The railway and tram operators we sell to are about to put machine tending out to tender. Their workshops have machines on both sides of an aisle and nobody to load them at night. I'd like us to bid with a six-axis robot arm that travels along a floor track, about 200 a year. It carries 10 kg, gripper and part together, with the centre of that load up to 150 mm in front of the tool flange and 100 mm to the side. Reach is 1,625 mm to the wrist centre. It needs at least 300° of swing at the base and 2.3 m of usable travel at 1 m/s, and it must put a part back within 0.3 mm. Their grippers fit ISO 9409-1-50-4-M6.

The bay is 4.4 m long and 1.0 m wide at the floor, on concrete that can be 20 mm out. Without the cabinet it must stay under 1,000 kg for their cranes. Use our existing cabinet: seven servo drives, three-phase 230 V, 7 kW in all. Expect oil mist, fine chips and two shifts a day, with a fitter's visit every three months. If the power fails, every axis must hold. After a weekend switched off it must still know where it is. The tender gives points for motors, bearings, seals and belts that the operator can buy from a catalogue.

The lowest bid that complies wins, so aim for a works cost of €24,000 without the cabinet. We have our own machining, welding, paint and assembly, and the usual suppliers around us: foundries, forges, sheet-metal and profile shops, moulders, gear cutters, heat treatment, plating, electronics and cable makers.

## Design

## What the aisle asks of the arm

The worst static case is the arm stretched out level, with the load 150 mm beyond the flange. I estimate the upper arm at 18 kg, the elbow with its drives at 21, the forearm with its motors at 12 and the wrist at 2. About J2, the shoulder:

- load, with the wrist tilted so that its 100 mm to the side adds to the lever: 10 × 9.81 × 1.73 m = 170 N m
- links: (18 × 0.35 + 21 × 0.76 + 12 × 1.23 + 2 × 1.47) × 9.81 = 392 N m

That makes about 560 N m, and it governs the arm. Carriage, arm and load together weigh about 320 kg.

The links give the reach: 170 forward to the shoulder, 730 of upper arm, then 710 of forearm at an offset of 150. 170 + 730 + √(710² + 150²) = 1,626 mm with the arm straight. J3's range ends 3° short of that, which costs less than 1 mm and leaves 1,625 mm.

## Fitting the travel into the bay

The bed's length adds up as 2,900 stroke + 860 carriage + 2 × (15 end plate + 70 buffer) = 3,930 mm. Limit switches act 150 mm before each buffer, which leaves 2,600 mm to work in. Stopping from 1.04 m/s in 150 mm takes 3.6 m/s². The motor's inertia counts as about 125 kg more, so that is 445 × 3.6 = 1,600 N. A switch cuts the power, so the motor's brake has to do it, with 1,600 × 0.033 / 10 = 5.3 N m. Whether it does is to be tested; the buffers take what is left.

| Choice | Options | Decision |
|---|---|---|
| Track drive | Ball screw, belt, rack | Rack. A screw of 35 mm root over 3 m, fixed at one end and supported at the other, whirls at about 740 rpm; with a 40 mm lead that is 0.49 m/s. A belt's free length, and so its stretch, changes along the travel. |
| Cable chain | Beside or inside the bed | Inside. Beside the bed it would fit the width, but lie where people step. |
| Bed | Iron casting or welded tube | Welded tube. The cost aim rules out a 4 m pattern and casting. |
| J1 cables | Loop outside, or up the axis | Up the axis. An outside loop would have to follow 330° of swing among the machines. |
| J6 motor | In line ahead of the J5 axis, or in the forearm | Forearm. A motor 105 mm long would push the flange out to 215 mm, and J5 would need 37 N m for the load alone, against 36 rated. |

## A straight track from a welded bed

Two 120 × 120 × 6 tubes, 524 mm apart, are joined by seven cross members and stand on ten feet at 840 pitch. If one tube carried 3 kN in mid-span, it would sag 3,000 × 840³ / (48 × 210,000 × 5.7 × 10⁶) = 0.03 mm, or about 0.1 mm at the tool.

Welding bends the frame far more than that. The rail seats and rack bar therefore go on with 5.5 mm of stock and are milled after stress relief, each leaving a 4 mm reference edge. They come in two lengths because our gantry mill takes half the bed at a time.

Each foot has two M16 studs, with a nut under and over its shelf. The shelf can drop 38 mm before the nuts meet, which takes up the floor's error.

Side covers and inner strips leave a slot 47 mm wide beside each rail. The saddles pass through it on a riser 36 mm wide, with 5 to 6 mm clear. A small pump oils the four guide blocks and a felt pinion on the rack.

## Torque at each axis

| Axis | Needed | Motor × ratio, before losses | Rated output | Reducer's rating |
|---|---|---|---|---|
| Track | 445 kg × 3.6 m/s² = 1,600 N | 7.2 × 10 / 0.033 = 2,180 N | 1,900 N | – |
| J1 | (92 + 9 for the motor) kg m² × 4 rad/s² = 404 N m | 7.2 × 81.9 = 590 | 470 | 490 |
| J2 | 560 N m | 7.2 × 101 = 727 | 610 | 784 |
| J3 | 178 N m | 2.4 × 121 = 290 | 240 | 412 |
| J4 | 28 N m | 1.3 × 76.7 = 100 | 65 | 130 |
| J5 | 28 N m | 0.64 × 80 = 51 | 36 | 44 |
| J6 | 10 N m | 0.64 × 50 = 32 | 21 | 21 |

J2 decides the arm's material. The same upper arm in ductile iron would weigh about 48 kg and add 100 N m, and 660 exceeds 610. The castings beyond J2 are therefore aluminium. Base and turret don't load J2, so they are ductile iron, which is more than twice as stiff.

J5's and J6's motors drive belts on either side of the forearm's fork. J6 continues through a shaft on the J5 axis and a mitre pair. Its belt also moves when J5 bends, and the controller subtracts that.

## Getting six cables through J1

J1's motor stands off the axis and drives a hollow reducer through 25 and 63 teeth, so the middle is free. The lines are rated for a twist of 360° a metre. If they were gripped at the turret's lid, 200 mm would be free to twist: 165° / 0.20 m = 825°/m. A tube standing 280 mm above the lid lifts the grip and frees 480 mm: 165° / 0.48 m = 344°/m. The lines are clamped untwisted with J1 in mid-range.

From the turret a conduit runs through the hollow upper arm to the elbow. The wrist's two leads go on through a 21 mm bore in J4. In the track's chain the thickest cable bends at R109, or 12 diameters.

## When J1 overruns

J1's stop, at ±167°, is a soft steel pin of 30 mm that bends and is then replaced. It yields at 30³ / 6 × 345 MPa = 1,550 N m. With the load at the flange, arm and motor carry an estimated 525 J, which bends it 525 / 1,550 = 0.34 rad, or 19°. The load at 150 mm adds about one degree.

## Pieces and how they are made

| Pieces | Material | Process, and what it asks |
|---|---|---|
| Beams, cross members | S235 tube | Sawn and welded; vent holes, so that no hollow is shut in stress relief |
| Rail seats, rack bar | S235 flat bar | Sawn, welded, milled on the bed |
| Shelves, gussets, end plates, carriage plate | S235 | Laser-cut; the carriage's seats are milled |
| Saddles | S235 flat bar | Sawn and milled |
| Side covers, inner strips, tray | DC01, 2 mm | Roll-formed: 5 × 3.9 m × 200 = 3.9 km a year; constant section, holes punched flat |
| Brackets, pinion guard | DC01 | Laser-cut and folded |
| Base, turret | Ductile iron | Sand-cast on cores, then milled; draft and 3 mm of stock |
| Upper arm, elbow, forearm, wrist, belt and elbow covers, cable hood | A356 | Sand-cast on cores and milled; 200 a year doesn't pay for dies |
| Forearm hub, nose cap, bevel cartridge | 6061-T6 | Turned and drilled |
| Tool flange, bevel shaft | C45 | Turned, then milled |
| J1 stop pin | S355 | Turned, left soft |
| Five gears and pinions | 16MnCr5 | Turned, hobbed, case-hardened |
| Gaskets, frame round J4's motor | NBR | Cut from sheet |

Motors, reducers, rails, blocks, rack, belts, bearings, seals, chain and connectors are bought. The three feed sockets differ in size, so no plug fits the wrong one.

## Building and servicing it

1. Level the bed, then fit rails and rack against their edges.
2. Slide the blocks on with their saddles, lay the carriage plate on them and screw it down from above once the blocks have found their line.
3. Push the track drive into mesh with its screw and lock it.
4. Build base, J1 reducer and turret on the bench, with tube and riser, and bolt them to the carriage with four M16.
5. Add the J1 motor, the J2 drive, the upper arm, the elbow and the finished forearm.

The gear rooms of J1 to J4 and of the mitre pair have a grease nipple and an outlet plug. J2's and J3's plugs also reach the screw in the motor's shaft, so the motor comes out with the arm in place, but propped, as the brake leaves with the motor. A prop can slip, so J2 has a locking pin as well: with the upper arm upright, a steel pin of 12 mm, 180 mm long, from the fitter's kit goes in at the lower window, beside the conduit, and through the arm's hub into the turret's drum, 111 mm from the axis. Even the full 560 N m would put only 560 / 0.111 = 5,000 N on it, or 45 MPa in shear. J3 needs a pin too and lacks it: the ring where its links face each other is only 7.5 mm wide, so the pin needs lugs of its own, to be sized for the forearm's weight. J4's motor comes out at the elbow's rear once the rubber frame round it is peeled off; a new frame goes on with sealant. The battery board lifts out on its hatch with its leads plugged.

## Check against the brief

| Target | Verdict |
|---|---|
| 10 kg, 150 mm out and 100 mm aside | Not shown yet: standing still, J2 is tightest, 560 of 610 N m on rated torque, and the 8 % in hand rests on estimated link masses. Before release, take the masses from the model and work out the duty in motion, which is also to be tested |
| Reach 1,625 mm | Met, 1,625, with nothing to spare |
| Swing 300° | Met, 330° |
| Travel 2.3 m at 1 m/s | Met: 2.6 m between switches, 1.04 m/s at the motor's top speed of 3,000 rpm |
| Return within 0.3 mm | To be tested; no joint has a second encoder. As drawn, rack and pinion have 2 × 0.05 × 3 = 0.3 mm of play, the whole allowance, so they must be set closer, and the play of gearbox, the arm's gears and reducers added up before release |
| Bay 4.4 × 1.0 m | Met: 3.95 m over the end bolts, 0.89 m over the floor plates |
| Floor 20 mm out | Met, 38 mm |
| Under 1,000 kg | Met, about 890 kg by estimate |
| Existing cabinet, 7 kW | Seven motors, 6.05 kW at their shafts; input to be tested |
| Tool flange | Met: four M6 on a circle of 50 mm, recess 31.5 mm, pin hole 6 mm |
| Mist, chips, two shifts | To be tested; the belt rooms, the elbow's cover and the base's box are gasketed and the blocks have wipers. J4's motor passes the elbow's rear wall with (84 − 60) / 2 = 12 mm to spare all round, and a rubber frame closes that gap. The bed's middle is open and needs sweeping. The life of reducers, belts and guide blocks at two shifts is still to be worked out |
| Three-month service | To be tested; depends on the oil dose from the 0.6 l tank |
| Holds without power | Every motor has a spring-applied brake; to be tested under load |
| Keeps its position | A lithium cell backs the arm's six encoders, another the track's; to be tested |
| Catalogue parts | Met for motors, bearings and belts; J1's and J4's shaft seals and some O-rings are not standard sizes, so their supply is to be checked; the five gears, the flat gaskets and the rubber frame round J4's motor are ours |
| 200 a year | Processes chosen for it; capacity to be tested |
| €24,000 | Not costed; welded bed, sand castings, single encoders and no balancer serve it |

These weak spots stay open:

- The J1 cables' twist has a margin of only 4 %, and the thickest line bends to about 4 diameters in the base. Both need a life test. The chain's cables are rated for 7.5 diameters, and four more of the base's lines bend to between 5 and 7; unless their maker allows that, they must hang in a wider bight, the thickest perhaps split into thinner ones, with 480 mm still free to twist. After a full-speed overrun the turret stands at about 175°, which twists the cables by 365°/m, over their rating, so inspect them as well.
- J2 to J6 have no hard stops; only the controller limits them. For J2 and J3 that won't do, as a lost count could drive the arm into someone: each needs a fixed stop, its size to be worked out for a full-speed run; they must leave J3 its full stretch, since the reach has nothing to spare, and act before the folded forearm meets the riser, about 5° beyond the end of J3's range.
- Folded right back, the forearm passes the riser by an estimated 50 mm at the worst J4 angle. A degree of J3 is 9 mm there, 510 mm from the elbow, so folding 5° further would leave 50 − 5 × 9 = 5 mm, and no room for the stop. J3's range must therefore end earlier at this fold, by what the stop takes up, which costs no reach. Check this on the first arm.
- A full-speed overrun puts about 32 kN on J1's stop, and the bearings of J1 to J6 feel it too. It slows the arm at 32,000 × 0.142 / 101 = 45 rad/s², which by the estimated masses, with the load 150 mm out, tilts J4's with about 1,000 N m, against 550 rated. Compare all six with their makers' shock ratings before release, and soften the stop or strengthen the joint where they fall short. Inspect them when the pin is renewed.
- The thick rib roots in base and turret, and the forearm's fork, may hide voids. Section the first castings there.
- The feed sockets' screw centres must be checked against the supplier's sheet.

The model that follows doesn't yet have the stops for J2 and J3 or J3's locking pin. I won't release the arm for building until they are drawn and calculated.

design.py (build123d, millimetres) builds the pieces and their assembly, and ends with product, the parts list, where each made piece names the folder of its shop programs. Its other words: bodies: what moves as one, the first standing still; joins: how the copies of a body hold; joints: a tree, each at 0 in the pose drawn; stops: copies that meet at the end of a range; couples: gears, screws, belts and cables; cables: drawn only; order: each copy with the way it comes from, and how far; show: about six seconds of the product at work; yearly: how many are made in a year; spec: the ratings, loads, sizes and flows of such a product; drives: what moves each axis; tools: tool points with their payload. Part 1 of 6:

FILE: design.py
"""Six-axis industrial arm (10 kg, 1625 reach) on a rack-driven floor track."""

import functools
import math
from bisect import bisect
from itertools import accumulate

from build123d import *


# ---------------------------------------------------------------- screws
PITCH = {3: 0.5, 4: 0.7, 5: 0.8, 6: 1.0, 8: 1.25, 10: 1.5, 12: 1.75, 16: 2.0}
TAP_DRILL = {3: 2.5, 4: 3.3, 5: 4.2, 6: 5.0, 8: 6.8, 10: 8.5, 12: 10.2, 16: 14.0}
CLEAR = {3: 3.4, 4: 4.5, 5: 5.5, 6: 6.6, 8: 9.0, 10: 11.0, 12: 13.5, 16: 17.5}
COUNTERBORE = {3: 6.5, 4: 8, 5: 10, 6: 11, 8: 15, 10: 18, 12: 20}
CAP_HEAD = {3: (5.5, 2.5), 4: (7, 3), 5: (8.5, 4), 6: (10, 5), 8: (13, 6), 10: (16, 8), 12: (18, 10), 16: (24, 14)}  # ISO 4762: head, key
BUTTON_HEAD = {3: (5.7, 1.65, 2), 4: (7.6, 2.2, 2.5), 5: (9.5, 2.75, 3)}  # ISO 7380: head, height, key
SUNK_HEAD = {5: (11.2, 3), 6: (13.44, 4)}  # ISO 10642: head, key
HEX_HEAD = {12: (18, 7.5), 16: (24, 10)}  # ISO 4017: across flats, height
NUTS = {"ISO4032 M6": (6, 10, 5.2), "ISO4032 M16": (16, 24, 14.8), "ISO4035 M8": (8, 13, 4), "ISO4035 M12x1": (12, 18, 6)}  # thread, across flats, height
DRILL_POINT = 0.3  # height of a 118 degree point, in diameters
CENTRE_HOLE = 2  # depth of the 60 degree cone for the tailstock
PLAY = 0.04  # slip fit of a pilot or shaft, off the diameter
TIGHT = 0.02  # a ball bearing's seat, N7; a diamond pin's shank, p6
KEY_PLAY = {8: 0.08, 5: 0.06}  # DIN 6885 D10: the keyway of a pinion that slides on and is held by its set screw
PIN_SHANK = {12: 10, 10: 8, 8: 6, 6: 5, 4: 3}  # diamond locating pins: head, shank
EDGE_BREAK = 0.3  # cut edges are tumbled, or chamfered by so much; they are drawn sharp

# ---------------------------------------------------------------- bed
BED = 3930
BED_MID = BED / 2
END_T, END_W, END_Z0, END_Z1, END_R = 15, 650, 90, 335, 15
NOTCH_W, NOTCH_Z = 104, 178
BEAM, BEAM_WALL, BEAM_R, BEAM_X, BEAM_Z = 120, 6, 9, 262, 155
BEAM_TOP, BEAM_UNDER, BEAM_OUT, BEAM_IN = BEAM_Z + BEAM / 2, BEAM_Z - BEAM / 2, BEAM_X + BEAM / 2, BEAM_X - BEAM / 2
CAP_T, END_BOLT = 20, 38  # cap
BEAM_L = BED - 2 * (END_T + CAP_T)
SHEET, SHEET_L = 2, BED - 2 * END_T - 1  # roll-formed covers, strips and tray
COVER_PITCH, COVER_SCREWS = 390, 10
COVER_SLOT = 9  # two round holes in the middle place a cover or strip; slots under the other screws' heads take up the welded beam's shrinkage
COVER_Z0, COVER_Z1, COVER_IN, COVER_LIP, COVER_SCREW_Z = 193, 316, 253, 15, 201
STRIP_FOOT, STRIP_WEB, STRIP_EDGE, STRIP_TOP, STRIP_SCREW_X = 231, 204, 158, 288, 224  # the foot stops short of the rail seat's weld
FOOT_PITCH = 840
FOOT_Y = [BED_MID + k * FOOT_PITCH for k in range(-2, 3)]
FOOT_X, STUD_Y, STUD_L, JACK_L = 370, 70, 110, 90
SHELF_IN, SHELF_OUT, SHELF_L, SHELF_T = 300, 400, 210, 12
GUSSET_T, GUSSET_H, GUSSET_TOE = 10, 58, 8
FLOOR_IN, FLOOR_OUT, FLOOR_L, FLOOR_T, ANCHOR_X, ANCHOR_Y, ANCHOR_D = 333, 445, 235, 15, 424, 98, 18
PAD, PAD_T, PAD_HOLES, PAD_Y, PAD_Z = 96, 8, 38, 70, 144
CROSS_W, CROSS_H, CROSS_WALL, CROSS_R = 120, 60, 5, 8
CROSS_TOP, CROSS_END_Y = NOTCH_Z, 100
CROSS_VENT = 6  # each cross member breathes into the beams while it is welded in and stress-relieved
TRAY_W, TRAY_H, TRAY_SCREW, TRAY_FLOOR = 103, 60, 30, CROSS_TOP + SHEET
TRAY_SLOT = 16  # the tray's screws lie in slots, and their threads are cut after welding
TRAY_GATE, TRAY_GATE_R = (30, 165, 12), 8  # from, to, sill: the cables come in through the near wall
RAIL_W, RAIL_H, RAIL_PITCH, RAIL_HOLES, RAIL_L, RAIL_SINK = 34, 29, 80, 48, 3840, 12  # size 35 profile rail
SEAT_W, SEAT_T = 50, 14.5
BED_STOCK, EDGE_H = 5.5, 4  # rail seats and rack bar are milled on the welded bed, out of so much stock; each keeps a reference edge so high
RAIL_Z = BEAM_TOP + SEAT_T
RAIL_Y = [(k - (RAIL_HOLES - 1) / 2) * RAIL_PITCH for k in range(RAIL_HOLES)]
RACK_MODULE, RACK_TEETH, RACK, RACKS, RACK_BACK, RACK_Z = 3, 103, 30, 4, -194, 250  # teeth of one length
RACK_L = RACK_TEETH * math.pi * RACK_MODULE
RACK_LINE, RACK_HOLE, RACK_SINK = RACK - RACK_MODULE, 11.5, 9
RACK_Y = [(k - (RACKS - 1) / 2) * RACK_L for k in range(RACKS)]
RACK_SCREWS = [(k - 3.5) * 120 for k in range(8)]
BAR_W, BAR_H, BAR_RELIEF = 30, 59.5, 3  # the relief passes the pinions' teeth
SEAT_PITCH, BAR_PITCH, BUTT_GAP = RAIL_L / 2, 2 * RACK_L, 2  # each seat and the bar are two butted lengths, as the gantry mill takes half of the bed at a time
BUFFER_X, BUFFER_Z, BUFFER_HOLE = 258, 276, 22
BUFFER_W, BUFFER_H, BUFFER_L, BUFFER_BASE, BUFFER_RISE = 90, 36, 70, 8, 4
CHAIN_W, CHAIN_H, CHAIN_PITCH, CHAIN_R, CHAIN_SIDE, CHAIN_TAB, CHAIN_HOLE = 94, 50, 62.5, 100, 9, 50, 28
CHAIN_Y0, CHAIN_LINKS, ANCHOR_AT = 160, 63, 325  # the chain is no longer than the stroke needs, so that its loop stays inside the far end plate
CHAIN_SHELF, CHAIN_LAYER = (12, 2), 9  # a shelf parts power from signals: they lie so far outside and inside the pins' line
SPACER_W, LOOP_NOTCH = 76, (104, 40)  # the notch in the carriage's rear edge passes the loop at the end of the stroke
FEED_Y, FEED_Z, FEED_PLATE, FEED_T = 750, 140, (600, 72), 8  # inside the near beam
FEED_AT, BED_EARTH = {"Power": 180, "Track": -40, "Signal": -245}, (-130, 26)
# rectangular heavy-duty connectors, series B, each of another size so that none takes another's plug: length, screw centres of the panel housing
CONNECTORS = {"Power": (93, 103), "Track": (73, 83), "Signal": (60, 70)}  # 16B, 10B, 6B
SHELL_W, SHELL_FOOT, SHELL_H, PLUG_H, BOXED_H, GLAND_L = 43, 4, 29, 62, 52, 26
FEED_GLAND, FEED_HOLES = {"Power": 34, "Track": 30, "Signal": 30}, 22  # glands with an insert for several cables; the circle of its holes
HOOD_GLAND, HOOD_GLAND_L, HOOD_GLAND_PITCH, HOOD_HOLE = 25, 18, 27, 5.5  # the glands of the plugs on the base point down, with two holes each
PANEL_SCREWS = {kind: (centres, 32) for kind, (_, centres) in CONNECTORS.items()}  # along and across
BOXED_SCREWS = {"Power": (105, 45), "Track": (82, 40), "Signal": (70, 40)}  # screw centres of the surface housings 16B, 10B and 6B
CUT_OUT = (11, 35)  # the cut-out is so much shorter than the shell, and so wide
SWITCH_X, SWITCH_H, SWITCH_W, SWITCH_FOOT, SWITCH_T, SWITCH_HOLE = 100, 66, 50, 32, 3, 15
SWITCH_IN, FLAG_L = 185, 270  # a switch meets its flag 150 before the buffer and stays on it while that gives

# ---------------------------------------------------------------- carriage
CARRIAGE_Y, CARRIAGE_L, CARRIAGE_W, CARRIAGE_T, CARRIAGE_TOP = 2165, 860, 620, 25, 350
SKIM, FOOT_SEAT, SADDLE_SEAT = 1, 78, 44  # milled seats for the base's feet and the saddles: depth, diameter, width
BLOCK_W, BLOCK_L, BLOCK_H, BLOCK_FLANGE, BLOCK_HOLE = 100, 112, 48, 18, (41, 31)  # size 35 flanged block
SADDLE_L, SADDLE_LEG, RISER_W, RISER_HOLE, RISER_SINK, SADDLE_CAP = 140, 18, 36, (-32, 55), 15, 4
STRIKER_T, STRIKER_Z, STRIKER_HOLE = 12, (-16.5, 20.5), 35  # it covers the whole buffer and shields the guide block
SADDLE_Z = RAIL_Z + BLOCK_H
SADDLE_H = CARRIAGE_TOP - CARRIAGE_T + SKIM - SADDLE_Z
SADDLE_Y = (CARRIAGE_L - SADDLE_L) / 2 - STRIKER_T
STROKE = (END_T + BUFFER_L - (CARRIAGE_Y - CARRIAGE_L / 2), BED - END_T - BUFFER_L - (CARRIAGE_Y + CARRIAGE_L / 2))
PINION_TEETH, PINION_W, PINION_BORE = 22, 32, 25  # 1037 mm/s at 3000 rpm
DRIVE = (RACK_BACK + RACK_LINE + RACK_MODULE * PINION_TEETH / 2, 335)  # on the carriage
DRIVE_PLATE, DRIVE_PLATE_T, DRIVE_SLOT, DRIVE_SLIDE = (130, 190), 15, (45, 75), 6
GEARBOX = dict(frame=115, pilot=80, pcd=130, nose=68, axis=72, top=130, face=118, shaft=116, ratio=10)
GUARD_X, GUARD_L, GUARD_W, GUARD_H, GUARD_FLANGE, GUARD_HOLE, GUARD_NOTCH = -111, 100, 122, 96, 24, (40, 75), 22
GUARD_WALL, GUARD_GAP = 110, 4  # its end wall
FELT_TEETH, FELT_AXLE, FELT_NECK = 17, 12, 16  # a felt pinion oils the rack
FELT = (RACK_BACK + RACK_LINE + RACK_MODULE * FELT_TEETH / 2, 215)
METER_Y, METER, METER_HOLE = 150, (30, 110, 20), 47  # the oil distributor under the carriage
TRACK_ZERO = (290, 6)  # x, diameter: a pin through the carriage drops into the side cover at the bed's middle
PUSH, PUSH_GAP, PUSH_HOLE = (20, 56, 18), 8, 18
PUMP_X, PUMP_Y, PUMP_W, PUMP_H, PUMP_FOOT, PUMP_T, PUMP_HOLE, PUMP_Z = 212, 425, 190, 140, 70, 4, 62, 122
ARM_Y = -127  # the arm's axis, from the middle of the carriage

# ---------------------------------------------------------------- arm: axes and pose
SHOULDER_X, SHOULDER_Z, UPPER_ARM, ELBOW_OFFSET, FOREARM, FLANGE_X = 170, 470, 730, 150, 710, 110
SWING, LEAN, DROOP, BEND = 78, 35, 3, 87  # J1 from the base's front, upper arm back, forearm down, wrist down

# servo motors with brake and absolute encoder
MOTORS = {
    "1500 W": dict(frame=130, pilot=110, lip=6, pcd=145, m=8, flange=12, shaft=22, reach=55, key=8, end_m=6, stator=105, brake=33, encoder=27),
    "750 W": dict(frame=80, pilot=70, lip=3, pcd=90, m=5, flange=8, shaft=19, reach=35, key=6, end_m=5, stator=90, brake=35, encoder=24),
    "400 W": dict(frame=60, pilot=50, lip=3, pcd=70, m=4, flange=7, shaft=14, reach=30, key=5, end_m=0, stator=92, brake=40, encoder=28),
    "200 W": dict(frame=60, pilot=50, lip=3, pcd=70, m=4, flange=7, shaft=11, reach=28, key=4, end_m=0, stator=54, brake=30, encoder=21),
}
KEY_RISE = {8: 3, 6: 2.5, 5: 2, 4: 1.5, 2: 0.8}  # DIN 6885: the key's height over its shaft
# reducers: (diameter, length) from the case's seat toward the output, the pilot's the other way; screws (circle, count, size); dowel (diameter, radius)
REDUCERS = {
    "J1": dict(pilot=(182, 12), flange=(222, 20), front=(182, 55), out=(160, 67), case=(202, 8, 10), output=(125, 8, 12), dowel=(10, 62.5), journal=64, ratio=32.5, ring=3),
    "J2": dict(pilot=(160, 20), flange=(189, 18), front=(160, 45), out=(140, 55), case=(174, 12, 8), output=(110, 8, 10), dowel=(8, 55), journal=36, ratio=101, ring=3),
    "J3": dict(pilot=(130, 18), flange=(159, 16), front=(130, 40), out=(112, 48), case=(146, 12, 6), output=(80, 8, 8), dowel=(6, 40), journal=32, ratio=121, ring=2),
    "J4": dict(pilot=(95, 20), flange=(115, 10), front=(95, 28), out=(84, 33), case=(105, 12, 5), output=(60, 8, 6), dowel=(6, 30), journal=38, ratio=50, ring=2),
    "J5": dict(pilot=(60, 0), flange=(84, 7), front=(68, 28), out=(54, 33), case=(76, 8, 3), output=(26, 8, 5), dowel=(4, 23.5), journal=12, ratio=80, ring=0),
    "J6": dict(pilot=(58, 16), flange=(78, 8), front=(58, 22), out=(46, 26), case=(71, 8, 3), output=(21, 6, 4), dowel=(4, 17), journal=12, ratio=50, ring=0),
}
J1, J2, J3, J4, J5, J6 = REDUCERS.values()
FACE_RINGS = {"J1": (98, 3), "J2": (84, 3), "J3": (62, 2)}  # O-rings in the outputs' faces, inside the screws; J4's unit is sealed at its hollow shaft
GREASE_IN, GREASE_HOLE = 7, 6  # the outputs' grease holes lie so far inside their O-rings
PORT, PORT_PITCH, PORT_THREAD = 8, 1, 8  # taper threads of the grease nipples and plugs
ZERO_D, ZERO_DEPTH = 3, 4  # each joint has a hole either side of its seam; a gauge with two pins enters both at the joint's zero
STOCK, PRINT, DRAFT = 3, 30, 0.025  # machining stock on castings, length of core prints, slope from the parting

# base
BASE_H, BASE_R, BASE_WALL, TURRET_Z = 240, 176, 7, 227
LUG, LUG_T, LUG_PAD, LUG_FOOT, LUG_BOLT, LUG_EYE, LUG_DOWEL = 228, 22, 5, 186, 192, (150, 196), 200
BASE_PIN, BASE_PIN_IN, BASE_PIN_HOLE = 12, 18, 14  # a round dowel and a diamond pin place the base: diameter, the dowel's length in the carriage, the holes' depth in the base
LUG_OUTLINE = [(196, 85), (LUG, 128), (LUG, LUG), (128, LUG), (85, 196)]
DECK_TOP = TURRET_Z - J1["out"][1]
DECK_UNDER, DECK_LIP = DECK_TOP - 20, 4
BOX_X, BOX_W, BOX_H = 325, 236, 170
BOX_WINDOW, BOX_Z, BOX_PLATE, BOX_PLATE_T, BOX_SCREW = (160, 108), 96, (196, 136), 4, (90, 60)
RIB_W, RIB_OUT, BASE_BLEND = 40, 192, 12
BOARD, BOARD_HOLE, BOARD_T, STANDOFF = (110, 46), (50, 18), 1.6, 12
HATCH_AT, HATCH_WINDOW, HATCH_PLATE, HATCH_SCREW, HATCH_SINK, HATCH_WALL = (-258, -22), (122, 58), (150, 86), (68, 36), 2, 6  # the battery board lifts out of the box's top on its hatch, with its leads plugged
SOCKET_AT = {"Power": (20, 34, 0), "Signal": (-60, 24, 90)}  # place and turn on the connector plate
BOARD_PLUG, CELL_PEG = (30, 7), (8.5, 11)
TUBE_D, TUBE_BORE, TUBE_FLANGE, TUBE_T, TUBE_PCD, TUBE_TOP = 44, 38, 72, 5, 59, 56
TUBE_CORD, TUBE_SEAT = 2, (47, 2.7)  # the O-ring at the tube's root
BRIDGE_X, BRIDGE_W, BRIDGE_Z, BRIDGE_T, HARNESS_CLAMP, HARNESS_SCREW = -180, 22, 60, 16, (104, 30), 44  # the harness is clamped to a bar across the base, by screws that face the box's window
SKIRT_SEAL = (7, 5.5)  # sponge rubber shuts the gap under the base
# J1's stop meets at 167 degrees either way. Its sleeve takes a knock at jog speed; in a run at full speed, stretched out and loaded (475 J, and 50 J in the motor), the pin is meant to bend, and is renewed.
# At 345 MPa it yields at 1550 N m, which is 32 kN at the lug, and takes the 525 J in 19 degrees; the turret stands still at 175 degrees
STOP_R, STOP_LUG, STOP_BOSS = 142, (52, 24, 194), (70, 54)  # the base's lug: length, width, top; the turret's solid block: length, width
STOP_D, STOP_SEAT, STOP_OUT, STOP_NECK, STOP_SLEEVE = 30, 44, 70, 28, (40, 32)  # pin: diameter, length in the block and out of it, diameter in the sleeve; sleeve: diameter, length

# turret, from its underside
TURRET_R, TURRET_RIM, TURRET_TOP, TURRET_FLAT_X = 173, BASE_H + 2 - TURRET_Z, 70, 30
TURRET_LID = 13  # the hood's threads run through it, outside the gear room
DRUM_Z = SHOULDER_Z - TURRET_Z
DRUM_R, DRUM_FACE, DRUM_BACK, DRUM_ROOM, DRUM_RIBS, J2_SEAT, EYE_Y = 125, -50, 67, 110, 10, -3, -28
PINION_ROOM, PINION_FLOOR, PINION_BOSS, J1_OUTLET = 62, J1["pilot"][1] + 1, 84, (20, 42)
J1_MODULE, J1_TEETH, J1_MOTOR_TURN = 2, (25, 63), 135
J1_CENTRES = J1_MODULE * sum(J1_TEETH) / 2
J1_GEAR_Z, J1_GEAR_W, J1_GEAR_BORE, J1_GEAR_PCD, J1_ROOM, J1_SEAL = 15, 18, 52, 64, (140, 41), (58, 8)
HORN = [(30, 42, 166, -84, 84, 2.6, 0), (75, 42, 192, -68, 78, 3, 0), (120, 44, 230, -49, 68, 4, 0), (160, 52, 256, -46, 62, 5, 0), (215, 66, 282, -44, 58, 5, 0)]
HORN_RIB, HORN_RIB_FOOT, HORN_WINDOW_X, HORN_WINDOW_R = 16, 2, 56, 5  # two ribs carry the horn's side walls down to J1's flange: thickness at the lid, height of their feet; the window between them: back, corners
HOOD_IN, HOOD_OUT, HOOD_WALL = (-30, -30, 112, 124), (-150, -84, 72, 66), 4  # y, x, width, height
HOOD_SCREWS, HOOD_MOUTH_Z = [(-118, -58), (-18, -128), (18, -92)], 33
HOOD_SPOT, HOOD_SEAT = 12, 3.5  # the screws' spot faces: diameter, height over the foot
HOOD_COLLAR = (4, 8, 22)  # round its mouth: height, length, where it has run out
CONDUIT, FITTING_PCD, FITTING_D, FITTING_T, FITTING_L, FITTING_BORE = 42, 56, 64, 4, 15, 38
GRIP_D, GRIP_L = 35, 14  # a rubber insert grips the lines at each end of the conduit; the wrist's two slide in it, to twist
GRIP_HOLES = {"Turret": [(8, 0, 8), (-6, 0, 14)], "Elbow": [(-7, 9, 8), (-10, -2, 7), (4.2, -11, 7.6), (-4.2, -11, 7.6)]}  # x, y, diameter
# the lines through J1, robot cables rated for a torsion of 360 degrees a metre either way: diameter, place in the base's clamp, place in the riser's grip
HARNESS = {"J3 to J6": (14, -8, (8, -4)), "J1": (9, 7, (-3, 11)), "J2": (9, 19, (8, 9)), "encoders": (8, -23, (-2, -12)), "J1 encoder": (5, -33, (-14, 0)), "J2 encoder": (5, -41, (-9, 5))}
BIGHT_Z, BIGHT_R, TWIST_L = 27, 50, 480  # the harness hangs in a bight in the base: height, radius; from there it runs so far up the axis, straight and free to twist
RISER_D, RISER_WALL, RISER_SPIGOT, RISER_PLAY, RISER_LEAD = 42, 2, 10, 0.4, (0.5, 1)  # a tube on the turret carries the grip; its ends' chamfers: outside, inside
RISER_FOOT, RISER_FOOT_T, RISER_SCREWS = (27, 8, 15), 5, [(5, 32), (5, -32)]  # its foot, with x toward the J1 motor: radius, radius of the ears, where it is cut off
J1_GRIP_L, J1_GRIP_COLLAR = 20, 2
RISER_H = BIGHT_Z + BIGHT_R + TWIST_L + J1_GRIP_L - TURRET_Z - TURRET_TOP
TIE_Z, TIE_W, TIE_T, TIED = 160, 4.8, 1.2, {"J3 to J6": 212, "encoders": 238}  # the lines for the hood come down outside the riser, and are tied to it at these angles

# upper arm: x along it from J2, y to the rear, z outward from its inner face
ARM_FACE, ARM_MID, ARM_STEP, ARM_WALL = DRUM_FACE - 2, 70, 30, 9
ARM_ROWS = [(-127, -127, 127, -14, 108, (4.5, 8)), (6, -127, 127, -14, 112, (4.5, 8)), (60, -115, 119, -14, 120, (4.5, 8)), (130, -96, 104, -8, 131, (4.5, 6)), (220, -80, 88, 8, 139, (4, 4.5)),
            (350, -70, 72, 24, 142, (3.4, 4)), (480, -67, 66, 34, 148, (3.2, 4)), (580, -70, 70, 30, 151, (3.2, 5)), (660, -84, 84, 18, 151, (2.8, 7)), (724, -93, 93, 16, 148, (2.6, 8)), (823, -93, 93, 16, 148, (2.6, 8))]
ARM_WINDOWS = [((0, 86), (112, 40)), ((UPPER_ARM, 53), (UPPER_ARM - 100, 30))]  # each between two circles (x, radius)
ARM_FACETS = [[(60, 124), (100, 121), (176, 130), (182, 150)], [(554, 165), (560, 146), (660, 147), (740, 152)]]  # shallow steps beside the windows (x, z)
FACET_SCREWS, FACET_HOLES = [(168, 128.3), (575, 145.3)], [(0, -20), (0, 20)]  # a pair of flush screws in each step (x, z) holds a clamp for the conduit inside the window
CLAMP_WALL, CONDUIT_CLAMP, CONDUIT_RAMP = 11.3, (20, 56, 30), (60, 70, 56)  # the wall at its pad; length, width, drop to the conduit's middle; the way past J3's hub: width, height at its foot, end before J3
ARM_WEB, KEY_HOLE, KEY_PITCH = 18, 16, 1.5  # a screw plug in each web lets the old grease out, and a key in to the screw in the motor's shaft
PLUG_L = {PORT: 6, KEY_HOLE: 10}  # DIN 906
LOCK_AT, LOCK_D, LOCK_DEPTH = (106, -33), 12.5, (42, 22)  # with the arm upright, a pin of 12 through its hub into the drum holds it while J2's motor is out: place on the arm, hole, depths in arm and drum

# elbow: x along the forearm from J3
ELBOW_FACE, ELBOW_SIDE, ELBOW_R, ELBOW_WALL, J3_SEAT = ARM_FACE - ARM_STEP + 2, 76, 90, 7, -43
ELBOW_ROWS = [(-98, 22, 140, -64, 64, 4, 0), (-54, -32, 142, -70, 70, 4, 0), (0, -70, 144, -73, 73, 4, 0), (48, -66, 147, -73, 73, 4, 0), (90, -8, 150, -68, 68, 3.5, 0), (134, 62, 160, -48, 48, 3, 0)]
J4_BACK, J4_SEAT, J4_FACE, J4_R, J4_WINDOW_X, J4_WALL, J4_WINDOW, INLET_Z = -14, 25, 140, 82, -73, 13, (84, 84), 176
J4_MODULE, J4_TEETH, J4_GEAR_W = 1.5, (30, 46), 14
J4_MOTOR_Z = ELBOW_OFFSET - J4_MODULE * sum(J4_TEETH) / 2
J4_GEAR_X = J4_SEAT + MOTORS["400 W"]["reach"]
J4_TUBE, J4_BORE, WRIST_CABLE, WRIST_CABLE_Y, CLAMP_L = (24, 21), 26, 7, 4.2, 12
# J4's grease goes in over its gears, forward through the reducer, and out through one hole in its output to a plug in the forearm's hub. A lip seal behind the 6807 shuts the rear
J4_SEAL, J4_OUTLET, J4_OUTLET_RING, J4_PLUG_Z = (32, 45, 6), (0, -30), (7, 1.5), 42  # seal: shaft, seat, width; the hole's place between two screws, and its O-ring
CHIN = 8  # the core is lifted where the front wall rises steeply, so that this keeps its thickness
ELBOW_RIBS = [(-14, 130, 70, 10, 69), (-49, 107, 40, 14, 77)]  # on the arm's side: x, z, length, width, how far each stands out
ELBOW_BOSSES, ELBOW_BOSS = [(94, 50), (-44, 128)], (16, 71)  # (x, z) of two M6 threads for a tool's cable brackets, the first with a screw in it; diameter, how far they stand out
ELBOW_OPENING, ELBOW_COVER_PCD, ELBOW_COVER_H = 146, 161, 38
MOTOR_SEAL_T, MOTOR_SEAL_LAP = 3, 4  # a rubber frame closes the window round J4's motor

# forearm: x from J3, on the J4 axis
HUB_R, HUB_END, ROOT_L = 64, 192, 26
HUB_PILOT, HUB_PLAY, HUB_SPIGOT, HUB_BORE, HUB_DOWEL = 84, 0.08, 10, 76, (6, 54)
HUB_PCD, HUB_SCREWS, ROOT_FLANGE, ROOT_POCKET = 108, 4, 14, (24, 72, 17)  # the screws draw the forearm onto its hub from flutes in its root: width, length, depth
ROOT_SLANT = 10  # screws and flutes lean outward, so that a straight driver passes the tube and the fork
TUBE_ROWS = [(213, -62, 62, -62, 62, 2, 0), (300, -58, 56, -57, 57, 2, 0), (410, -56, 52, -56, 56, 2.1, 0), (455, -55, 53, -60, 60, 2.8, 0), (510, -54, 54, -64, 64, 4, 0)]
FORE_WALL = 7
FORK_OUTLINE = [(-222, 28, 27), (-68, 34, 30), (0, 0, 54)]  # circles (x from the wrist centre, height, radius)
FORK_GAP, FORK_FLOOR, FORK_SIDE, FORK_RIM, FORK_THROAT = 46, 54, 72, 10, -72
BELT_CENTRES = {"J5": 112.5, "J6": 184.5}  # belts 315-3M and 459-3M
PULLEY_TEETH, BELT_PITCH, BELT_W, PULLEY_Y = 30, 3, 9, 62
PULLEY_R = PULLEY_TEETH * BELT_PITCH / (2 * math.pi) - 0.38
MOTOR_WINDOW, MOTOR_PLATE, MOTOR_PLATE_T, MOTOR_SLOT = (-226, -79, 32), (66, 86), 4, (16, 37.5)
GASKET_T, GASKET_SQUEEZE, BELT_COVER_H, BELT_COVER_WALL, BELT_COVER_SINK = 1, 0.2, 18, 4, 7

# wrist: x toward the flange from the wrist centre
WRIST_R, WRIST_SIDE, NOSE_R, J6_FACE = 46, 43, 43, 66
J5_FACE = FORK_FLOOR + J5["flange"][1]
BEVEL_TEETH, BEVEL_BACK, BEVEL_SHAFT = 25, 23, 8  # mitre gears, module 1
BEVEL_KEY, BEVEL_KEY_L = 2, 10  # DIN 6885
WRIST_BORE, WRIST_WEB, CLAMP_RING = 41, 6, (14, 39, 2)  # a steel ring spreads the J5 screws' load
CARTRIDGE_D, CARTRIDGE_PILOT, CARTRIDGE_PCD, CARTRIDGE_NOSE = 72, 50, 61, 27
BEVEL_SEAL, CARTRIDGE_BORE, WRIST_PLUG_X = (BEVEL_SHAFT, 18, 5), 14, 38  # a lip seal between the 608s keeps the grease off the belt; old grease leaves at a plug in the nose
BEARINGS = {"608": (8, 22, 7), "6807": (35, 47, 7)}
NOSE_CAP = ((86, 14), (64, 30))
TOOL_D, TOOL_PCD, TOOL_RECESS = 63, 50, 31.5  # ISO 9409-1-50-4-M6


# ================================================================ features
CUTS, MACHINED = [], {}


def piece(make):
    """A piece is built once; its machined features are kept for its programs and its list of threads."""
    @functools.cache
    @functools.wraps(make)
    def built(*size):
        CUTS.clear()
        part = make(*size)
        MACHINED[built, size] = list(CUTS)
        return part
    return built


def features(make, *size):
    make(*size)
    return MACHINED[make, size]


def facing(way, at, through=(0, 0, 0)):
    """A face that looks along "+x" to "-z", at that coordinate. Places on it are (y, z), (x, z) or (x, y) as seen from outside."""
    k, sign = "xyz".index(way[1]), 1 if way[0] == "+" else -1
    origin, normal = list(through), [0, 0, 0]
    origin[k], normal[k] = at, sign
    return Plane(origin, x_dir=[(0, sign, 0), (-sign, 0, 0), (1, 0, 0)][k], z_dir=normal)


def circle_of(pcd, count, start=None):
    start = 180 / count if start is None else start
    return [(pcd / 2 * math.cos(a), pcd / 2 * math.sin(a)) for a in (math.radians(start + 360 * k / count) for k in range(count))]


def corners(x, y):
    return [(x, y), (-x, y), (-x, -y), (x, -y)]


def spun(profile):
    return Solid.revolve(Face(Wire.make_polygon([(r, 0, z) for r, z in profile])), 360, Axis.Z)


def turned(profile, at=Plane.XY, mode=Mode.ADD, rounds=()):
    """Revolves a profile (radius, height) about the z of a plane; rounds: (corner, radius)."""
    with BuildSketch() as outline:
        Polygon(*profile, align=None)
        for k, r in rounds:
            fillet(outline.vertices().sort_by_distance((*profile[k], 0))[0], r)
    revolve(at.location * (Plane.XZ * outline.sketch), Axis(at.origin, at.z_dir), mode=mode)
    CUTS.append(dict(kind="turn", profile=profile))


def block(x0, x1, y0, y1, z0, z1, mode=Mode.ADD):
    with Locations(((x0 + x1) / 2, (y0 + y1) / 2, (z0 + z1) / 2)):
        Box(abs(x1 - x0), abs(y1 - y0), abs(z1 - z0), mode=mode)


def rod(d, z0, z1, at=Plane.XY, mode=Mode.ADD, d1=None):
    add(at.location * spun([(0, z0), (d / 2, z0), ((d1 or d) / 2, z1), (0, z1)]), mode=mode)


def sink(kind, face, spots, profile, **sizes):
    tool = spun(profile)
    add([face.location * Pos(x, y) * tool for x, y in spots], mode=Mode.SUBTRACT)
    CUTS.append(dict(kind=kind, face=face, spots=list(spots), **sizes))


def bore(face, d, depth, spots=((0, 0),), above=0, fit=False, lead=0, cored=0):
    """A round seat with a flat floor. above: the stock over the face; lead: chamfer at its mouth; cored: the hole that is there already."""
    mouth = [(d / 2, -lead), (d / 2 + lead, 0), (0, 0)] if lead else [(d / 2, above), (0, above)]
    sink("bore", face, spots, [(0, -depth), (d / 2, -depth), *mouth], d=d, depth=depth, above=above, fit=fit, lead=lead, cored=cored)


def drilled(face, spots, d, depth, above=0, ream=False):
    sink("drill", face, spots, [(0, -depth - DRILL_POINT * d), (d / 2, -depth), (d / 2, above), (0, above)], d=d, depth=depth, above=above, ream=ream)


def counterbored(face, spots, m, seat, depth, above=0):
    drilled(face, spots, CLEAR[m], depth, above)
    sink("counterbore", face, spots, [(0, -seat), (COUNTERBORE[m] / 2, -seat), (COUNTERBORE[m] / 2, above), (0, above)], d=COUNTERBORE[m], depth=seat, above=above)


def spot_faced(face, spots, d, above):
    sink("counterbore", face, spots, [(0, 0), (d / 2, 0), (d / 2, above), (0, above)], d=d, depth=0, above=above)


def countersunk(face, spots, m, depth, above=0):
    r, head = CLEAR[m] / 2, SUNK_HEAD[m][0] / 2
    sink("drill", face, spots, [(0, -depth - DRILL_POINT * CLEAR[m]), (r, -depth), (r, r - head), (head + above, above), (head + above, above + 1), (0, above + 1)], d=CLEAR[m], depth=depth, above=above, countersink=2 * (head + above))


def radial(axis, r, angle, z):
    """A face that looks away from the z of that plane, at that radius, angle and height."""
    return Plane(axis.location * Rot(0, 0, angle) * facing("+x", r, (0, 0, z)).location)


def tapped(face, spots, m, depth, through=False, pitch=None):
    """A thread, plain at its major diameter; a blind one is drilled three pitches deeper."""
    core, step = (m - pitch, pitch) if pitch else (TAP_DRILL[m], PITCH[m])
    deep = depth + 3 * step
    tip = [(0, -depth)] if through else [(0, -deep - DRILL_POINT * core), (core / 2, -deep), (core / 2, -depth)]
    sink("tap", face, spots, [*tip, (m / 2, -depth), (m / 2, 1), (0, 1)] if through else [*tip, (m / 2, -depth), (m / 2, 0), (0, 0)], m=m, pitch=step, d=core, depth=depth, through=through)


def port(face, length, m=PORT, pitch=PORT_PITCH, thread=PORT_THREAD):
    """A drilled passage with a thread at its mouth; it is cut last, in a jig."""
    r, above = (m - pitch) / 2, 2
    sink("tap", face, [(0, 0)], [(0, -length - 2 * DRILL_POINT * r), (r, -length), (r, -thread), (m / 2, -thread), (m / 2, above), (0, above)],
         m=m, pitch=pitch, d=2 * r, depth=thread, through=False, passage=length, above=above, last=True)


def zero_hole(face):
    drilled(face, [(0, 0)], ZERO_D, ZERO_DEPTH, above=2, ream=True)
    CUTS[-1]["last"] = True


def dowel_hole(face, dowel, side=1):
    """For a diamond pin's head; its floor keeps the pin from working out. It is cut last, in a jig."""
    d, r = dowel
    drilled(face, [(side * r, 0)], d, d, ream=True)
    CUTS[-1]["last"] = True


def dowel_seat(face, dowel, side=1):
    """For that pin's shank."""
    d, r = dowel
    drilled(face, [(side * r, 0)], PIN_SHANK[d], d + 1, ream=True)
    CUTS[-1]["last"] = True


def pocket(face, outline, depth, above=0, skim=False):
    """A milled pocket; skim: a flat that is faced, open at its sides."""
    extrude(face.offset(-depth) * outline, depth + above, dir=face.z_dir, mode=Mode.SUBTRACT)
    CUTS.append(dict(kind="skim" if skim else "pocket", face=face, outline=outline, depth=depth, above=above))


def keyway(d, w, z0, z1, play=0):
    block(0, d / 2 + KEY_RISE[w] + 0.3, -(w + play) / 2, (w + play) / 2, z0, z1, Mode.SUBTRACT)
    CUTS.append(dict(kind="keyway", w=w + play, to=d / 2 + KEY_RISE[w] + 0.3, z0=z0, z1=z1))


def apart(build):
    """An outline that is drawn on its own, whatever is being built."""
    @functools.wraps(build)
    def drawn(*sizes, **words):
        with BuildSketch() as outline:
            build(outline, *sizes, **words)
        return outline.sketch
    return drawn


@apart
def rounded_box(outline, w, h, r, at=(0, 0)):
    with Locations(at):
        RectangleRounded(w, h, r) if r else Rectangle(w, h)


@apart
def slot(outline, length, w):
    SlotOverall(length, w)


@apart
def rounded_polygon(outline, points, r):
    Polygon(*points, align=None)
    fillet(outline.vertices(), r)


@apart
def belt_round(outline, circles, grow=0):
    """The outline that a string takes round circles (x, y, radius), given counter-clockwise."""
    ways = [math.atan2(b[1] - a[1], b[0] - a[0]) - math.acos((a[2] - b[2]) / math.dist(a[:2], b[:2])) for a, b in zip(circles, circles[1:] + circles[:1])]
    on = lambda c, t: (c[0] + (c[2] + grow) * math.cos(t), c[1] + (c[2] + grow) * math.sin(t))
    with BuildLine() as string:
        for k, c in enumerate(circles):
            t0, t1 = ways[k - 1], ways[k - 1] + (ways[k] - ways[k - 1]) % math.tau
            ThreePointArc(on(c, t0), on(c, (t0 + t1) / 2), on(c, t1))
            Line(on(c, t1), on(circles[(k + 1) % len(circles)], t1))
    make_face(string.edges())


@apart
def folded(outline, line, t, r):
    """The section of a sheet whose middle follows that line, with bends of inner radius r."""
    ways = [(Vector(b) - Vector(a)).normalized() for a, b in zip(line, line[1:])]
    across = [Vector(-w.Y, w.X) * (t / 2) for w in ways]
    shifts = [across[0], *(a + b for a, b in zip(across, across[1:])), across[-1]]
    left, right = ([Vector(p) + s * side for p, s in zip(line, shifts)] for side in (1, -1))
    Polygon(*right, *left[::-1], align=None)
    for k in range(1, len(line) - 1):
        inner, outer = (left, right) if ways[k - 1].cross(ways[k]).Z > 0 else (right, left)
        fillet(outline.vertices().sort_by_distance(inner[k])[0], r)
        fillet(outline.vertices().sort_by_distance(outer[k])[0], r + t)


BACKLASH = 0.05  # in modules, off each tooth


@apart
def involute(outline, m, z):
    """Spur teeth of 20 degrees, one of them on +x."""
    pitch, angle = m * z / 2, math.radians(20)
    base, root, tip = pitch * math.cos(angle), pitch - 1.25 * m, pitch + m
    roll = lambda r: math.tan(a := math.acos(min(base / r, 1))) - a
    half = lambda r: (math.pi / 2 - BACKLASH) / z + roll(pitch) - roll(r)
    radii = [root + (tip - root) * k / 6 for k in range(7)]
    on = lambda r, a: (r * math.cos(a), r * math.sin(a), 0)
    edges = []
    for a in (math.tau * k / z for k in range(z)):
        b = a + math.tau / z
        edges += [Edge.make_spline([on(r, a - half(r)) for r in radii]), Edge.make_three_point_arc(on(tip, a - half(tip)), on(tip, a), on(tip, a + half(tip))),
                  Edge.make_spline([on(r, a + half(r)) for r in radii[::-1]]), Edge.make_three_point_arc(on(root, a + half(root)), on(root, (a + b) / 2), on(root, b - half(root)))]
    add(Face(Wire(edges)))


def teeth(m, z, z0, z1):
    extrude(Pos(0, 0, z0 - 0.5) * (Face(Wire.make_circle(m * (z / 2 + 2))) - involute(m, z)), z1 - z0 + 1, dir=(0, 0, 1), mode=Mode.SUBTRACT)
    CUTS.append(dict(kind="teeth", module=m, teeth=z, z0=z0, z1=z1))


def drafted(*levels, at=Plane.XY, mode=Mode.ADD, ruled=True):
    """A loft through (outline, height)."""
    add(at.location * Solid.make_loft([Pos(0, 0, z) * outline.face().outer_wire() for outline, z in levels], ruled), mode=mode)


def roof(way, at):
    """Cuts a cast end back to two faces that lean away from the parting, y = 0."""
    end, half = facing(way, at), 250
    across = end.z_dir.cross(Vector(0, 1, 0)) * 2 * half
    gable = [end.origin - across + Vector(0, y, 0) + end.z_dir * h for y, h in ((-half, -DRAFT * half), (0, 0), (half, -DRAFT * half), (half, 40), (-half, 40))]
    add(Solid.extrude(Face(Wire.make_polygon(gable)), across * 2), mode=Mode.SUBTRACT)


# ---------------------------------------------------------------- flowing cast bodies
def section(x, y0, y1, z0, z1, n, mid, slope):
    """The outline across X at x: y0 to y1 wide at height mid, z0 to z1 high. n (above, below): 2 an ellipse, 6 nearly square. Both halves lean in from mid by the draft."""
    y, half, edges = (y0 + y1) / 2, (y1 - y0) / 2, []
    for high, power in zip((z1 - mid, z0 - mid), n):
        lean = min(slope * abs(high), 0.6 * half)
        turns = [k * math.pi / 400 for k in range(401)]
        rise = [abs(math.sin(t)) ** (2 / power) if 0 < k < 400 else 0 for k, t in enumerate(turns)]
        fine = [(x, y + (half - lean * r) * math.copysign(abs(math.cos(t)) ** (2 / power), math.cos(t)), mid + high * r) for t, r in zip(turns, rise)]
        run = [0, *accumulate(math.dist(a, b) for a, b in zip(fine, fine[1:]))]
        spots = [(bisect(run, s := run[-1] * k / 12) - 1, s) for k in range(1, 12)]
        points = [fine[0], *(Vector(fine[i]) + (Vector(fine[i + 1]) - Vector(fine[i])) * ((s - run[i]) / (run[i + 1] - run[i])) for i, s in spots), fine[-1]]
        ways = [Vector(0, -lean, way * high).normalized() * (run[-1] / 12) for way in (1, -1)]
        edges.append(Edge.make_spline(points, ways, parameters=list(range(13)), scale=False))
    return Wire(edges)


def closing(s, depth, how):
    """Rows that close the end s over depth: a "barrel" about z, a "cone" whose top falls away as well, or "flat" with an edge of that radius."""
    x, y0, y1, z0, z1, n, mid = s
    y, out = (y0 + y1) / 2, []
    for f in (0.12, 0.2, 0.3, 0.4, 0.5, 0.6, 0.7, 0.8, 0.87, 0.93, 0.97, 0.99, 1):
        full = 1 - (1 - f) ** 4 * 1.3
        fy, low, high = {"barrel": (f, full, full), "cone": (f, full, f), "flat": (1, 1, 1)}[how]
        edge = abs(depth) * (1 - f) * (how == "flat")
        out.append((x + depth * (1 - math.sqrt(1 - f * f)), y + (y0 - y) * fy + edge, y + (y1 - y) * fy - edge, mid + (z0 - mid) * low + edge, mid + (z1 - mid) * high - edge, n, mid))
    return out


def even(rows):
    """Rows at even steps, on curves that pass through the given ones and never overshoot them."""
    flat = [(*r[:5], *(r[5] if isinstance(r[5], tuple) else (r[5], r[5])), r[6]) for r in rows]
    steps = [math.hypot(b[0] - a[0], max(abs(v - u) for u, v in zip(a[1:5], b[1:5]))) for a, b in zip(flat, flat[1:])]
    rates = [[(v - u) / h for u, v in zip(a, b)] for a, b, h in zip(flat, flat[1:], steps)]
    slopes = [rates[0], *([2 * p * q / (p + q) if p * q > 0 else 0 for p, q in zip(a, b)] for a, b in zip(rates, rates[1:])), rates[-1]]
    out, count = [], min(max(round(sum(steps) / 15), 20), 44)
    for i in range(count):
        s, k = i * sum(steps) / (count - 1), 0
        while k < len(steps) - 1 and s > steps[k]:
            s, k = s - steps[k], k + 1
        t, h = s / steps[k], steps[k]
        r = [(1 + 2 * t) * (1 - t) ** 2 * a + t * (1 - t) ** 2 * h * p + t * t * (3 - 2 * t) * b + t * t * (t - 1) * h * q for a, b, p, q in zip(flat[k], flat[k + 1], slopes[k], slopes[k + 1])]
        out.append((*r[:5], (r[5], r[6]), r[7]))
    return out


def body(rows, wall=0.0, start=None, end=None, draft=1.5, at=Plane.XY):
    """A smooth solid along X through rows (x, y0, y1, z0, z1, n, mid); start, end: (depth, how) closes that end; with wall: the room inside."""
    if wall:
        slope = lambda k, i: (rows[min(k + 1, len(rows) - 1)][i] - rows[max(k - 1, 0)][i]) / (rows[min(k + 1, len(rows) - 1)][0] - rows[max(k - 1, 0)][0])
        rows = [(r[0], *(r[i] + wall * math.hypot(1, slope(k, i)) * (1 if i % 2 else -1) for i in range(1, 5)), *r[5:]) for k, r in enumerate(rows)]
    for way, how in ((1, start), (-1, end)):
        first, rest = (rows[0], rows[1:]) if way > 0 else (rows[-1], rows[-2::-1])
        first = (first[0] + way * wall * bool(how), *first[1:])
        rows = ((closing(first, way * max(how[0] - wall, 1), how[1]) if how else [first]) + rest)[::way]
    rows = even(rows)
    near = [(rows[max(k - 1, 0)], rows[min(k + 1, len(rows) - 1)]) for k in range(len(rows))]
    steep = [min(math.hypot(1, max(abs(b[1] - a[1]), abs(b[2] - a[2])) / (b[0] - a[0])), 4) for a, b in near]
    return Solid.make_loft([at * section(*r, math.tan(math.radians(draft)) * s) for r, s in zip(rows, steep)])


SIDEWAYS = Plane((0, 0, 0), x_dir=(1, 0, 0), z_dir=(0, -1, 0))  # rows run along x, are "wide" in z and "high" toward -y
UPWARD = Plane((0, 0, 0), x_dir=(0, 0, 1), z_dir=(0, 1, 0))  # rows run along z, are "wide" in x and "high" in y


# ================================================================ standard parts
def hex_socket(key, z0, z1):
    with BuildSketch(Plane.XY.offset(z0)) as socket:
        RegularPolygon(key / 2, 6, major_radius=False)
    extrude(socket.sketch, z1 - z0, mode=Mode.SUBTRACT)


def shank(m, length):
    tip = min(0.12 * m, 0.6)
    return [(0, -length), (m / 2 - tip, -length), (m / 2, tip - length), (m / 2, 0)]


@piece
def make_screw(m, length):
    head, key = CAP_HEAD[m]
    with BuildPart() as screw:
        turned([*shank(m, length), (head / 2, 0), (head / 2, 0.9 * m), (head / 2 - 0.09 * m, m), (0, m)])
        hex_socket(key, 0.45 * m, m)
    return screw.part


@piece
def make_button_screw(m, length):
    head, high, key = BUTTON_HEAD[m]
    with BuildPart() as screw:
        turned([*shank(m, length), (head / 2, 0), (head / 2, 0.15 * high), (0.43 * head, 0.5 * high), (0.22 * head, high), (0, high)])
        hex_socket(key, 0.4 * high, high)
    return screw.part


@piece
def make_sunk_screw(m, length):
    head, key = SUNK_HEAD[m]
    with BuildPart() as screw:
        turned([*shank(m, length)[:-1], (m / 2, (m - head) / 2), (head / 2, 0), (0, 0)])
        hex_socket(key, -0.45 * m, 0)
    return screw.part


def hexagon(flats, high):
    with BuildSketch() as outline:
        RegularPolygon(flats / 2, 6, major_radius=False)
    extrude(outline.sketch, high)
    turned([(0, 0), (flats / 2, 0), (0.6 * flats, 0.08 * flats), (0.6 * flats, high - 0.08 * flats), (flats / 2, high), (0, high)], mode=Mode.INTERSECT)


@piece
def make_bolt(m, length):
    with BuildPart() as bolt:
        hexagon(*HEX_HEAD[m])
        turned([*shank(m, length), (0, 0)])
    return bolt.part

@piece
def make_nut(name):
    m, flats, high = NUTS[name]
    with BuildPart() as nut:
        hexagon(flats, high)
        rod(m, 0, high, mode=Mode.SUBTRACT)
    return nut.part


@piece
def make_stud(m, length, key=0):
    with BuildPart() as stud:
        turned([*shank(m, length), (0, 0)])
        if key:
            hex_socket(key, -0.4 * length, 0)
    return stud.part


WASHERS = {4: (4.3, 9, 0.8), 8: (8.4, 16, 1.6), 10: (10.5, 20, 2), 16: (17, 30, 3)}  # ISO 7089


@piece
def make_ring(inner, outer, width):
    with BuildPart() as ring:
        turned([(inner / 2, 0), (outer / 2, 0), (outer / 2, width), (inner / 2, width)])
    return ring.part


@piece
def make_dowel(d, length):
    with BuildPart() as dowel:
        turned([(0, 0), (0.4 * d, 0), (d / 2, 0.1 * d), (d / 2, length - 0.1 * d), (0.4 * d, length), (0, length)])
    return dowel.part


DIAMOND_LAND, DIAMOND_WAIST, DIAMOND_LEAD = 0.2, 0.7, 0.5  # land and waist in diameters


@piece
def make_diamond_pin(d, high):
    """Its round shank is pressed home to the shoulder, z = 0. Its head bears on two lands toward y: it clocks a piece that a pilot or dowel on x centres, and gives way along x."""
    r, head, lead = (PIN_SHANK[d] + TIGHT) / 2, (d - PLAY) / 2, DIAMOND_LEAD
    land, waist = DIAMOND_LAND * d / 2, DIAMOND_WAIST * d / 2
    with BuildPart() as pin:
        turned([(0, -d), (r - lead, -d), (r, 2 * lead - d), (r, 0), (head, 0), (head, high - 2 * lead), (head - lead, high), (0, high)])
        with BuildSketch():
            Polygon((waist, 0), (land, -d / 2), (d, -d / 2), (d, d / 2), (land, d / 2), align=None)
            mirror(about=Plane.YZ)
        extrude(amount=high, mode=Mode.SUBTRACT)
    return pin.part


def make_bearing_ring(name, outer):
    bore_d, d, width = BEARINGS[name]
    split = bore_d + 0.32 * (d - bore_d)
    return make_ring(split + 0.1, d, width) if outer else make_ring(bore_d, split, width)


@piece
def make_o_ring(d, cord):
    with BuildPart() as ring:
        Torus((d + cord) / 2, cord / 2)
    return ring.part


@piece
def make_lip_seal(shaft, d, width):
    """DIN 3760; its lip points to +z, toward the grease."""
    with BuildPart() as seal:
        turned([(shaft / 2 + 1, 0), (d / 2, 0), (d / 2, width), (d / 2 - 2, width), (d / 2 - 2, 2), (shaft / 2 + 2, 2), (shaft / 2 + 1.5, width - 1), (shaft / 2 - 0.2, width - 2)])
    return seal.part


BARB = 0.4  # a rubber plug or bush is so much wider than its hole


@piece
def make_bush(hole, length, bore_d=0):
    """A rubber plug or grommet; its collar lies on z = 0."""
    r, b = (hole + BARB) / 2, bore_d / 2
    with BuildPart() as bush:
        turned([(b, -length), (r - 1, -length), (r, 2 - length), (r, 0), (hole / 2 + 2.5, 0), (hole / 2 + 2.5, 2), (b, 2)])
    return bush.part


LUG_SHEET, LUG_BARREL, LUG_TAIL = 1, 6, 17


@piece
def make_earth_lug():
    """A ring terminal for M5; its barrel points along +y."""
    with BuildPart() as lug:
        rod(10, 0, LUG_SHEET)
        block(-2, 2, 0, 9, 0, LUG_SHEET)
        rod(LUG_BARREL, 7, LUG_TAIL, facing("+y", 0, (0, 0, LUG_BARREL / 2 + 0.2)))
        rod(5.3, 0, LUG_SHEET, mode=Mode.SUBTRACT)
    return lug.part


EYE_SHANK = 17  # DIN 580 M10


@piece
def make_eyebolt():
    with BuildPart() as eye:
        turned([*shank(10, EYE_SHANK), (12.5, 0), (12.5, 4), (7, 9), (0, 9)])
        with Locations(Location((0, 0, 23), (90, 0, 0))):
            Torus(17.5, 4.8)
    return eye.part


def shell_screws(kind, screws):
    along, across = screws[kind]
    return corners(along / 2, across / 2)


def connector_shell(kind, high, screws):
    """A foot for four screws, the shell, and the locking lever along its side."""
    length, (along, across) = CONNECTORS[kind][0], screws[kind]
    extrude(rounded_box(along + 10, across + 11, 3), SHELL_FOOT)
    extrude(rounded_box(length, SHELL_W, 4), high)
    block(8 - length / 2, length / 2 - 8, SHELL_W / 2 - 1, SHELL_W / 2 + 6, high - 12, high)


@piece
def make_feed_socket(kind):
    """A closed surface housing: the cores end inside it, and leave through the gland on +x."""
    length = CONNECTORS[kind][0]
    with BuildPart() as socket:
        connector_shell(kind, BOXED_H, BOXED_SCREWS)
        rod(FEED_GLAND[kind], 0, GLAND_L, facing("+x", length / 2, (0, 0, BOXED_H / 2)))
        extrude(Pos(0, 0, BOXED_H) * rounded_box(length - 14, CUT_OUT[1] - 8, 2), 12)
        punched(facing("+z", SHELL_FOOT), shell_screws(kind, BOXED_SCREWS), CLEAR[5], SHELL_FOOT)
    return socket.part


INSERT_BACK = 14
HOOD_GLANDS = {"Power": [facing("-y", 1.5 - SHELL_W / 2, (k * HOOD_GLAND_PITCH, 0, SHELL_H + PLUG_H / 2)) for k in (-1, 0, 1)],
               "Signal": [facing("-x", 2 - CONNECTORS["Signal"][0] / 2, (0, 0, SHELL_H + PLUG_H / 2)).rotated((90, 0, 0))]}


@piece
def make_base_socket(kind):
    """A panel housing on its gasket, with its plug's hood latched on."""
    length = CONNECTORS[kind][0]
    with BuildPart() as socket:
        connector_shell(kind, SHELL_H, PANEL_SCREWS)
        drafted((rounded_box(length - 1, SHELL_W - 1, 4), SHELL_H), (rounded_box(length - 6, SHELL_W - 4, 6), SHELL_H + PLUG_H))
        for face in HOOD_GLANDS[kind]:
            rod(HOOD_GLAND, -3, HOOD_GLAND_L, face)
        extrude(rounded_box(length - CUT_OUT[0] - 2, CUT_OUT[1] - 2, 2), -INSERT_BACK)
        punched(facing("+z", SHELL_FOOT), shell_screws(kind, PANEL_SCREWS), CLEAR[4], SHELL_FOOT)
    return socket.part


NIPPLE_THREAD, NIPPLE_TAIL, NIPPLE_PROUD, PUSH_IN_L = 7, 20, 1, 16


@piece
def make_nipple(remote=False):
    """DIN 71412 A; the remote one takes a tube at its tail."""
    with BuildPart() as nipple:
        hexagon(9, 3)
        turned([*shank(PORT, NIPPLE_THREAD), (2.4, 0), (2.4, 5.5), (3.25, 7), (3.25, 7.6), (2, 9.5), (0, 9.5)])
        if remote:
            rod(6, -NIPPLE_TAIL, 0)
    return nipple.part


@piece
def make_push_in():
    with BuildPart() as fitting:
        turned([*shank(PORT, NIPPLE_THREAD), (5.5, 0), (5.5, PUSH_IN_L), (3, PUSH_IN_L), (3, 4), (0, 4)])
    return fitting.part


@piece
def make_key():
    with BuildPart() as key:
        extrude(slot(BEVEL_KEY_L, BEVEL_KEY), BEVEL_KEY)
    return key.part


@piece
def make_saddle_cap():
    r = (COUNTERBORE[10] + BARB) / 2
    with BuildPart() as cap:
        turned([(0, -SADDLE_CAP), (r - 0.5, -SADDLE_CAP), (r, 1 - SADDLE_CAP), (r, 0), (0, 0)])
    return cap.part
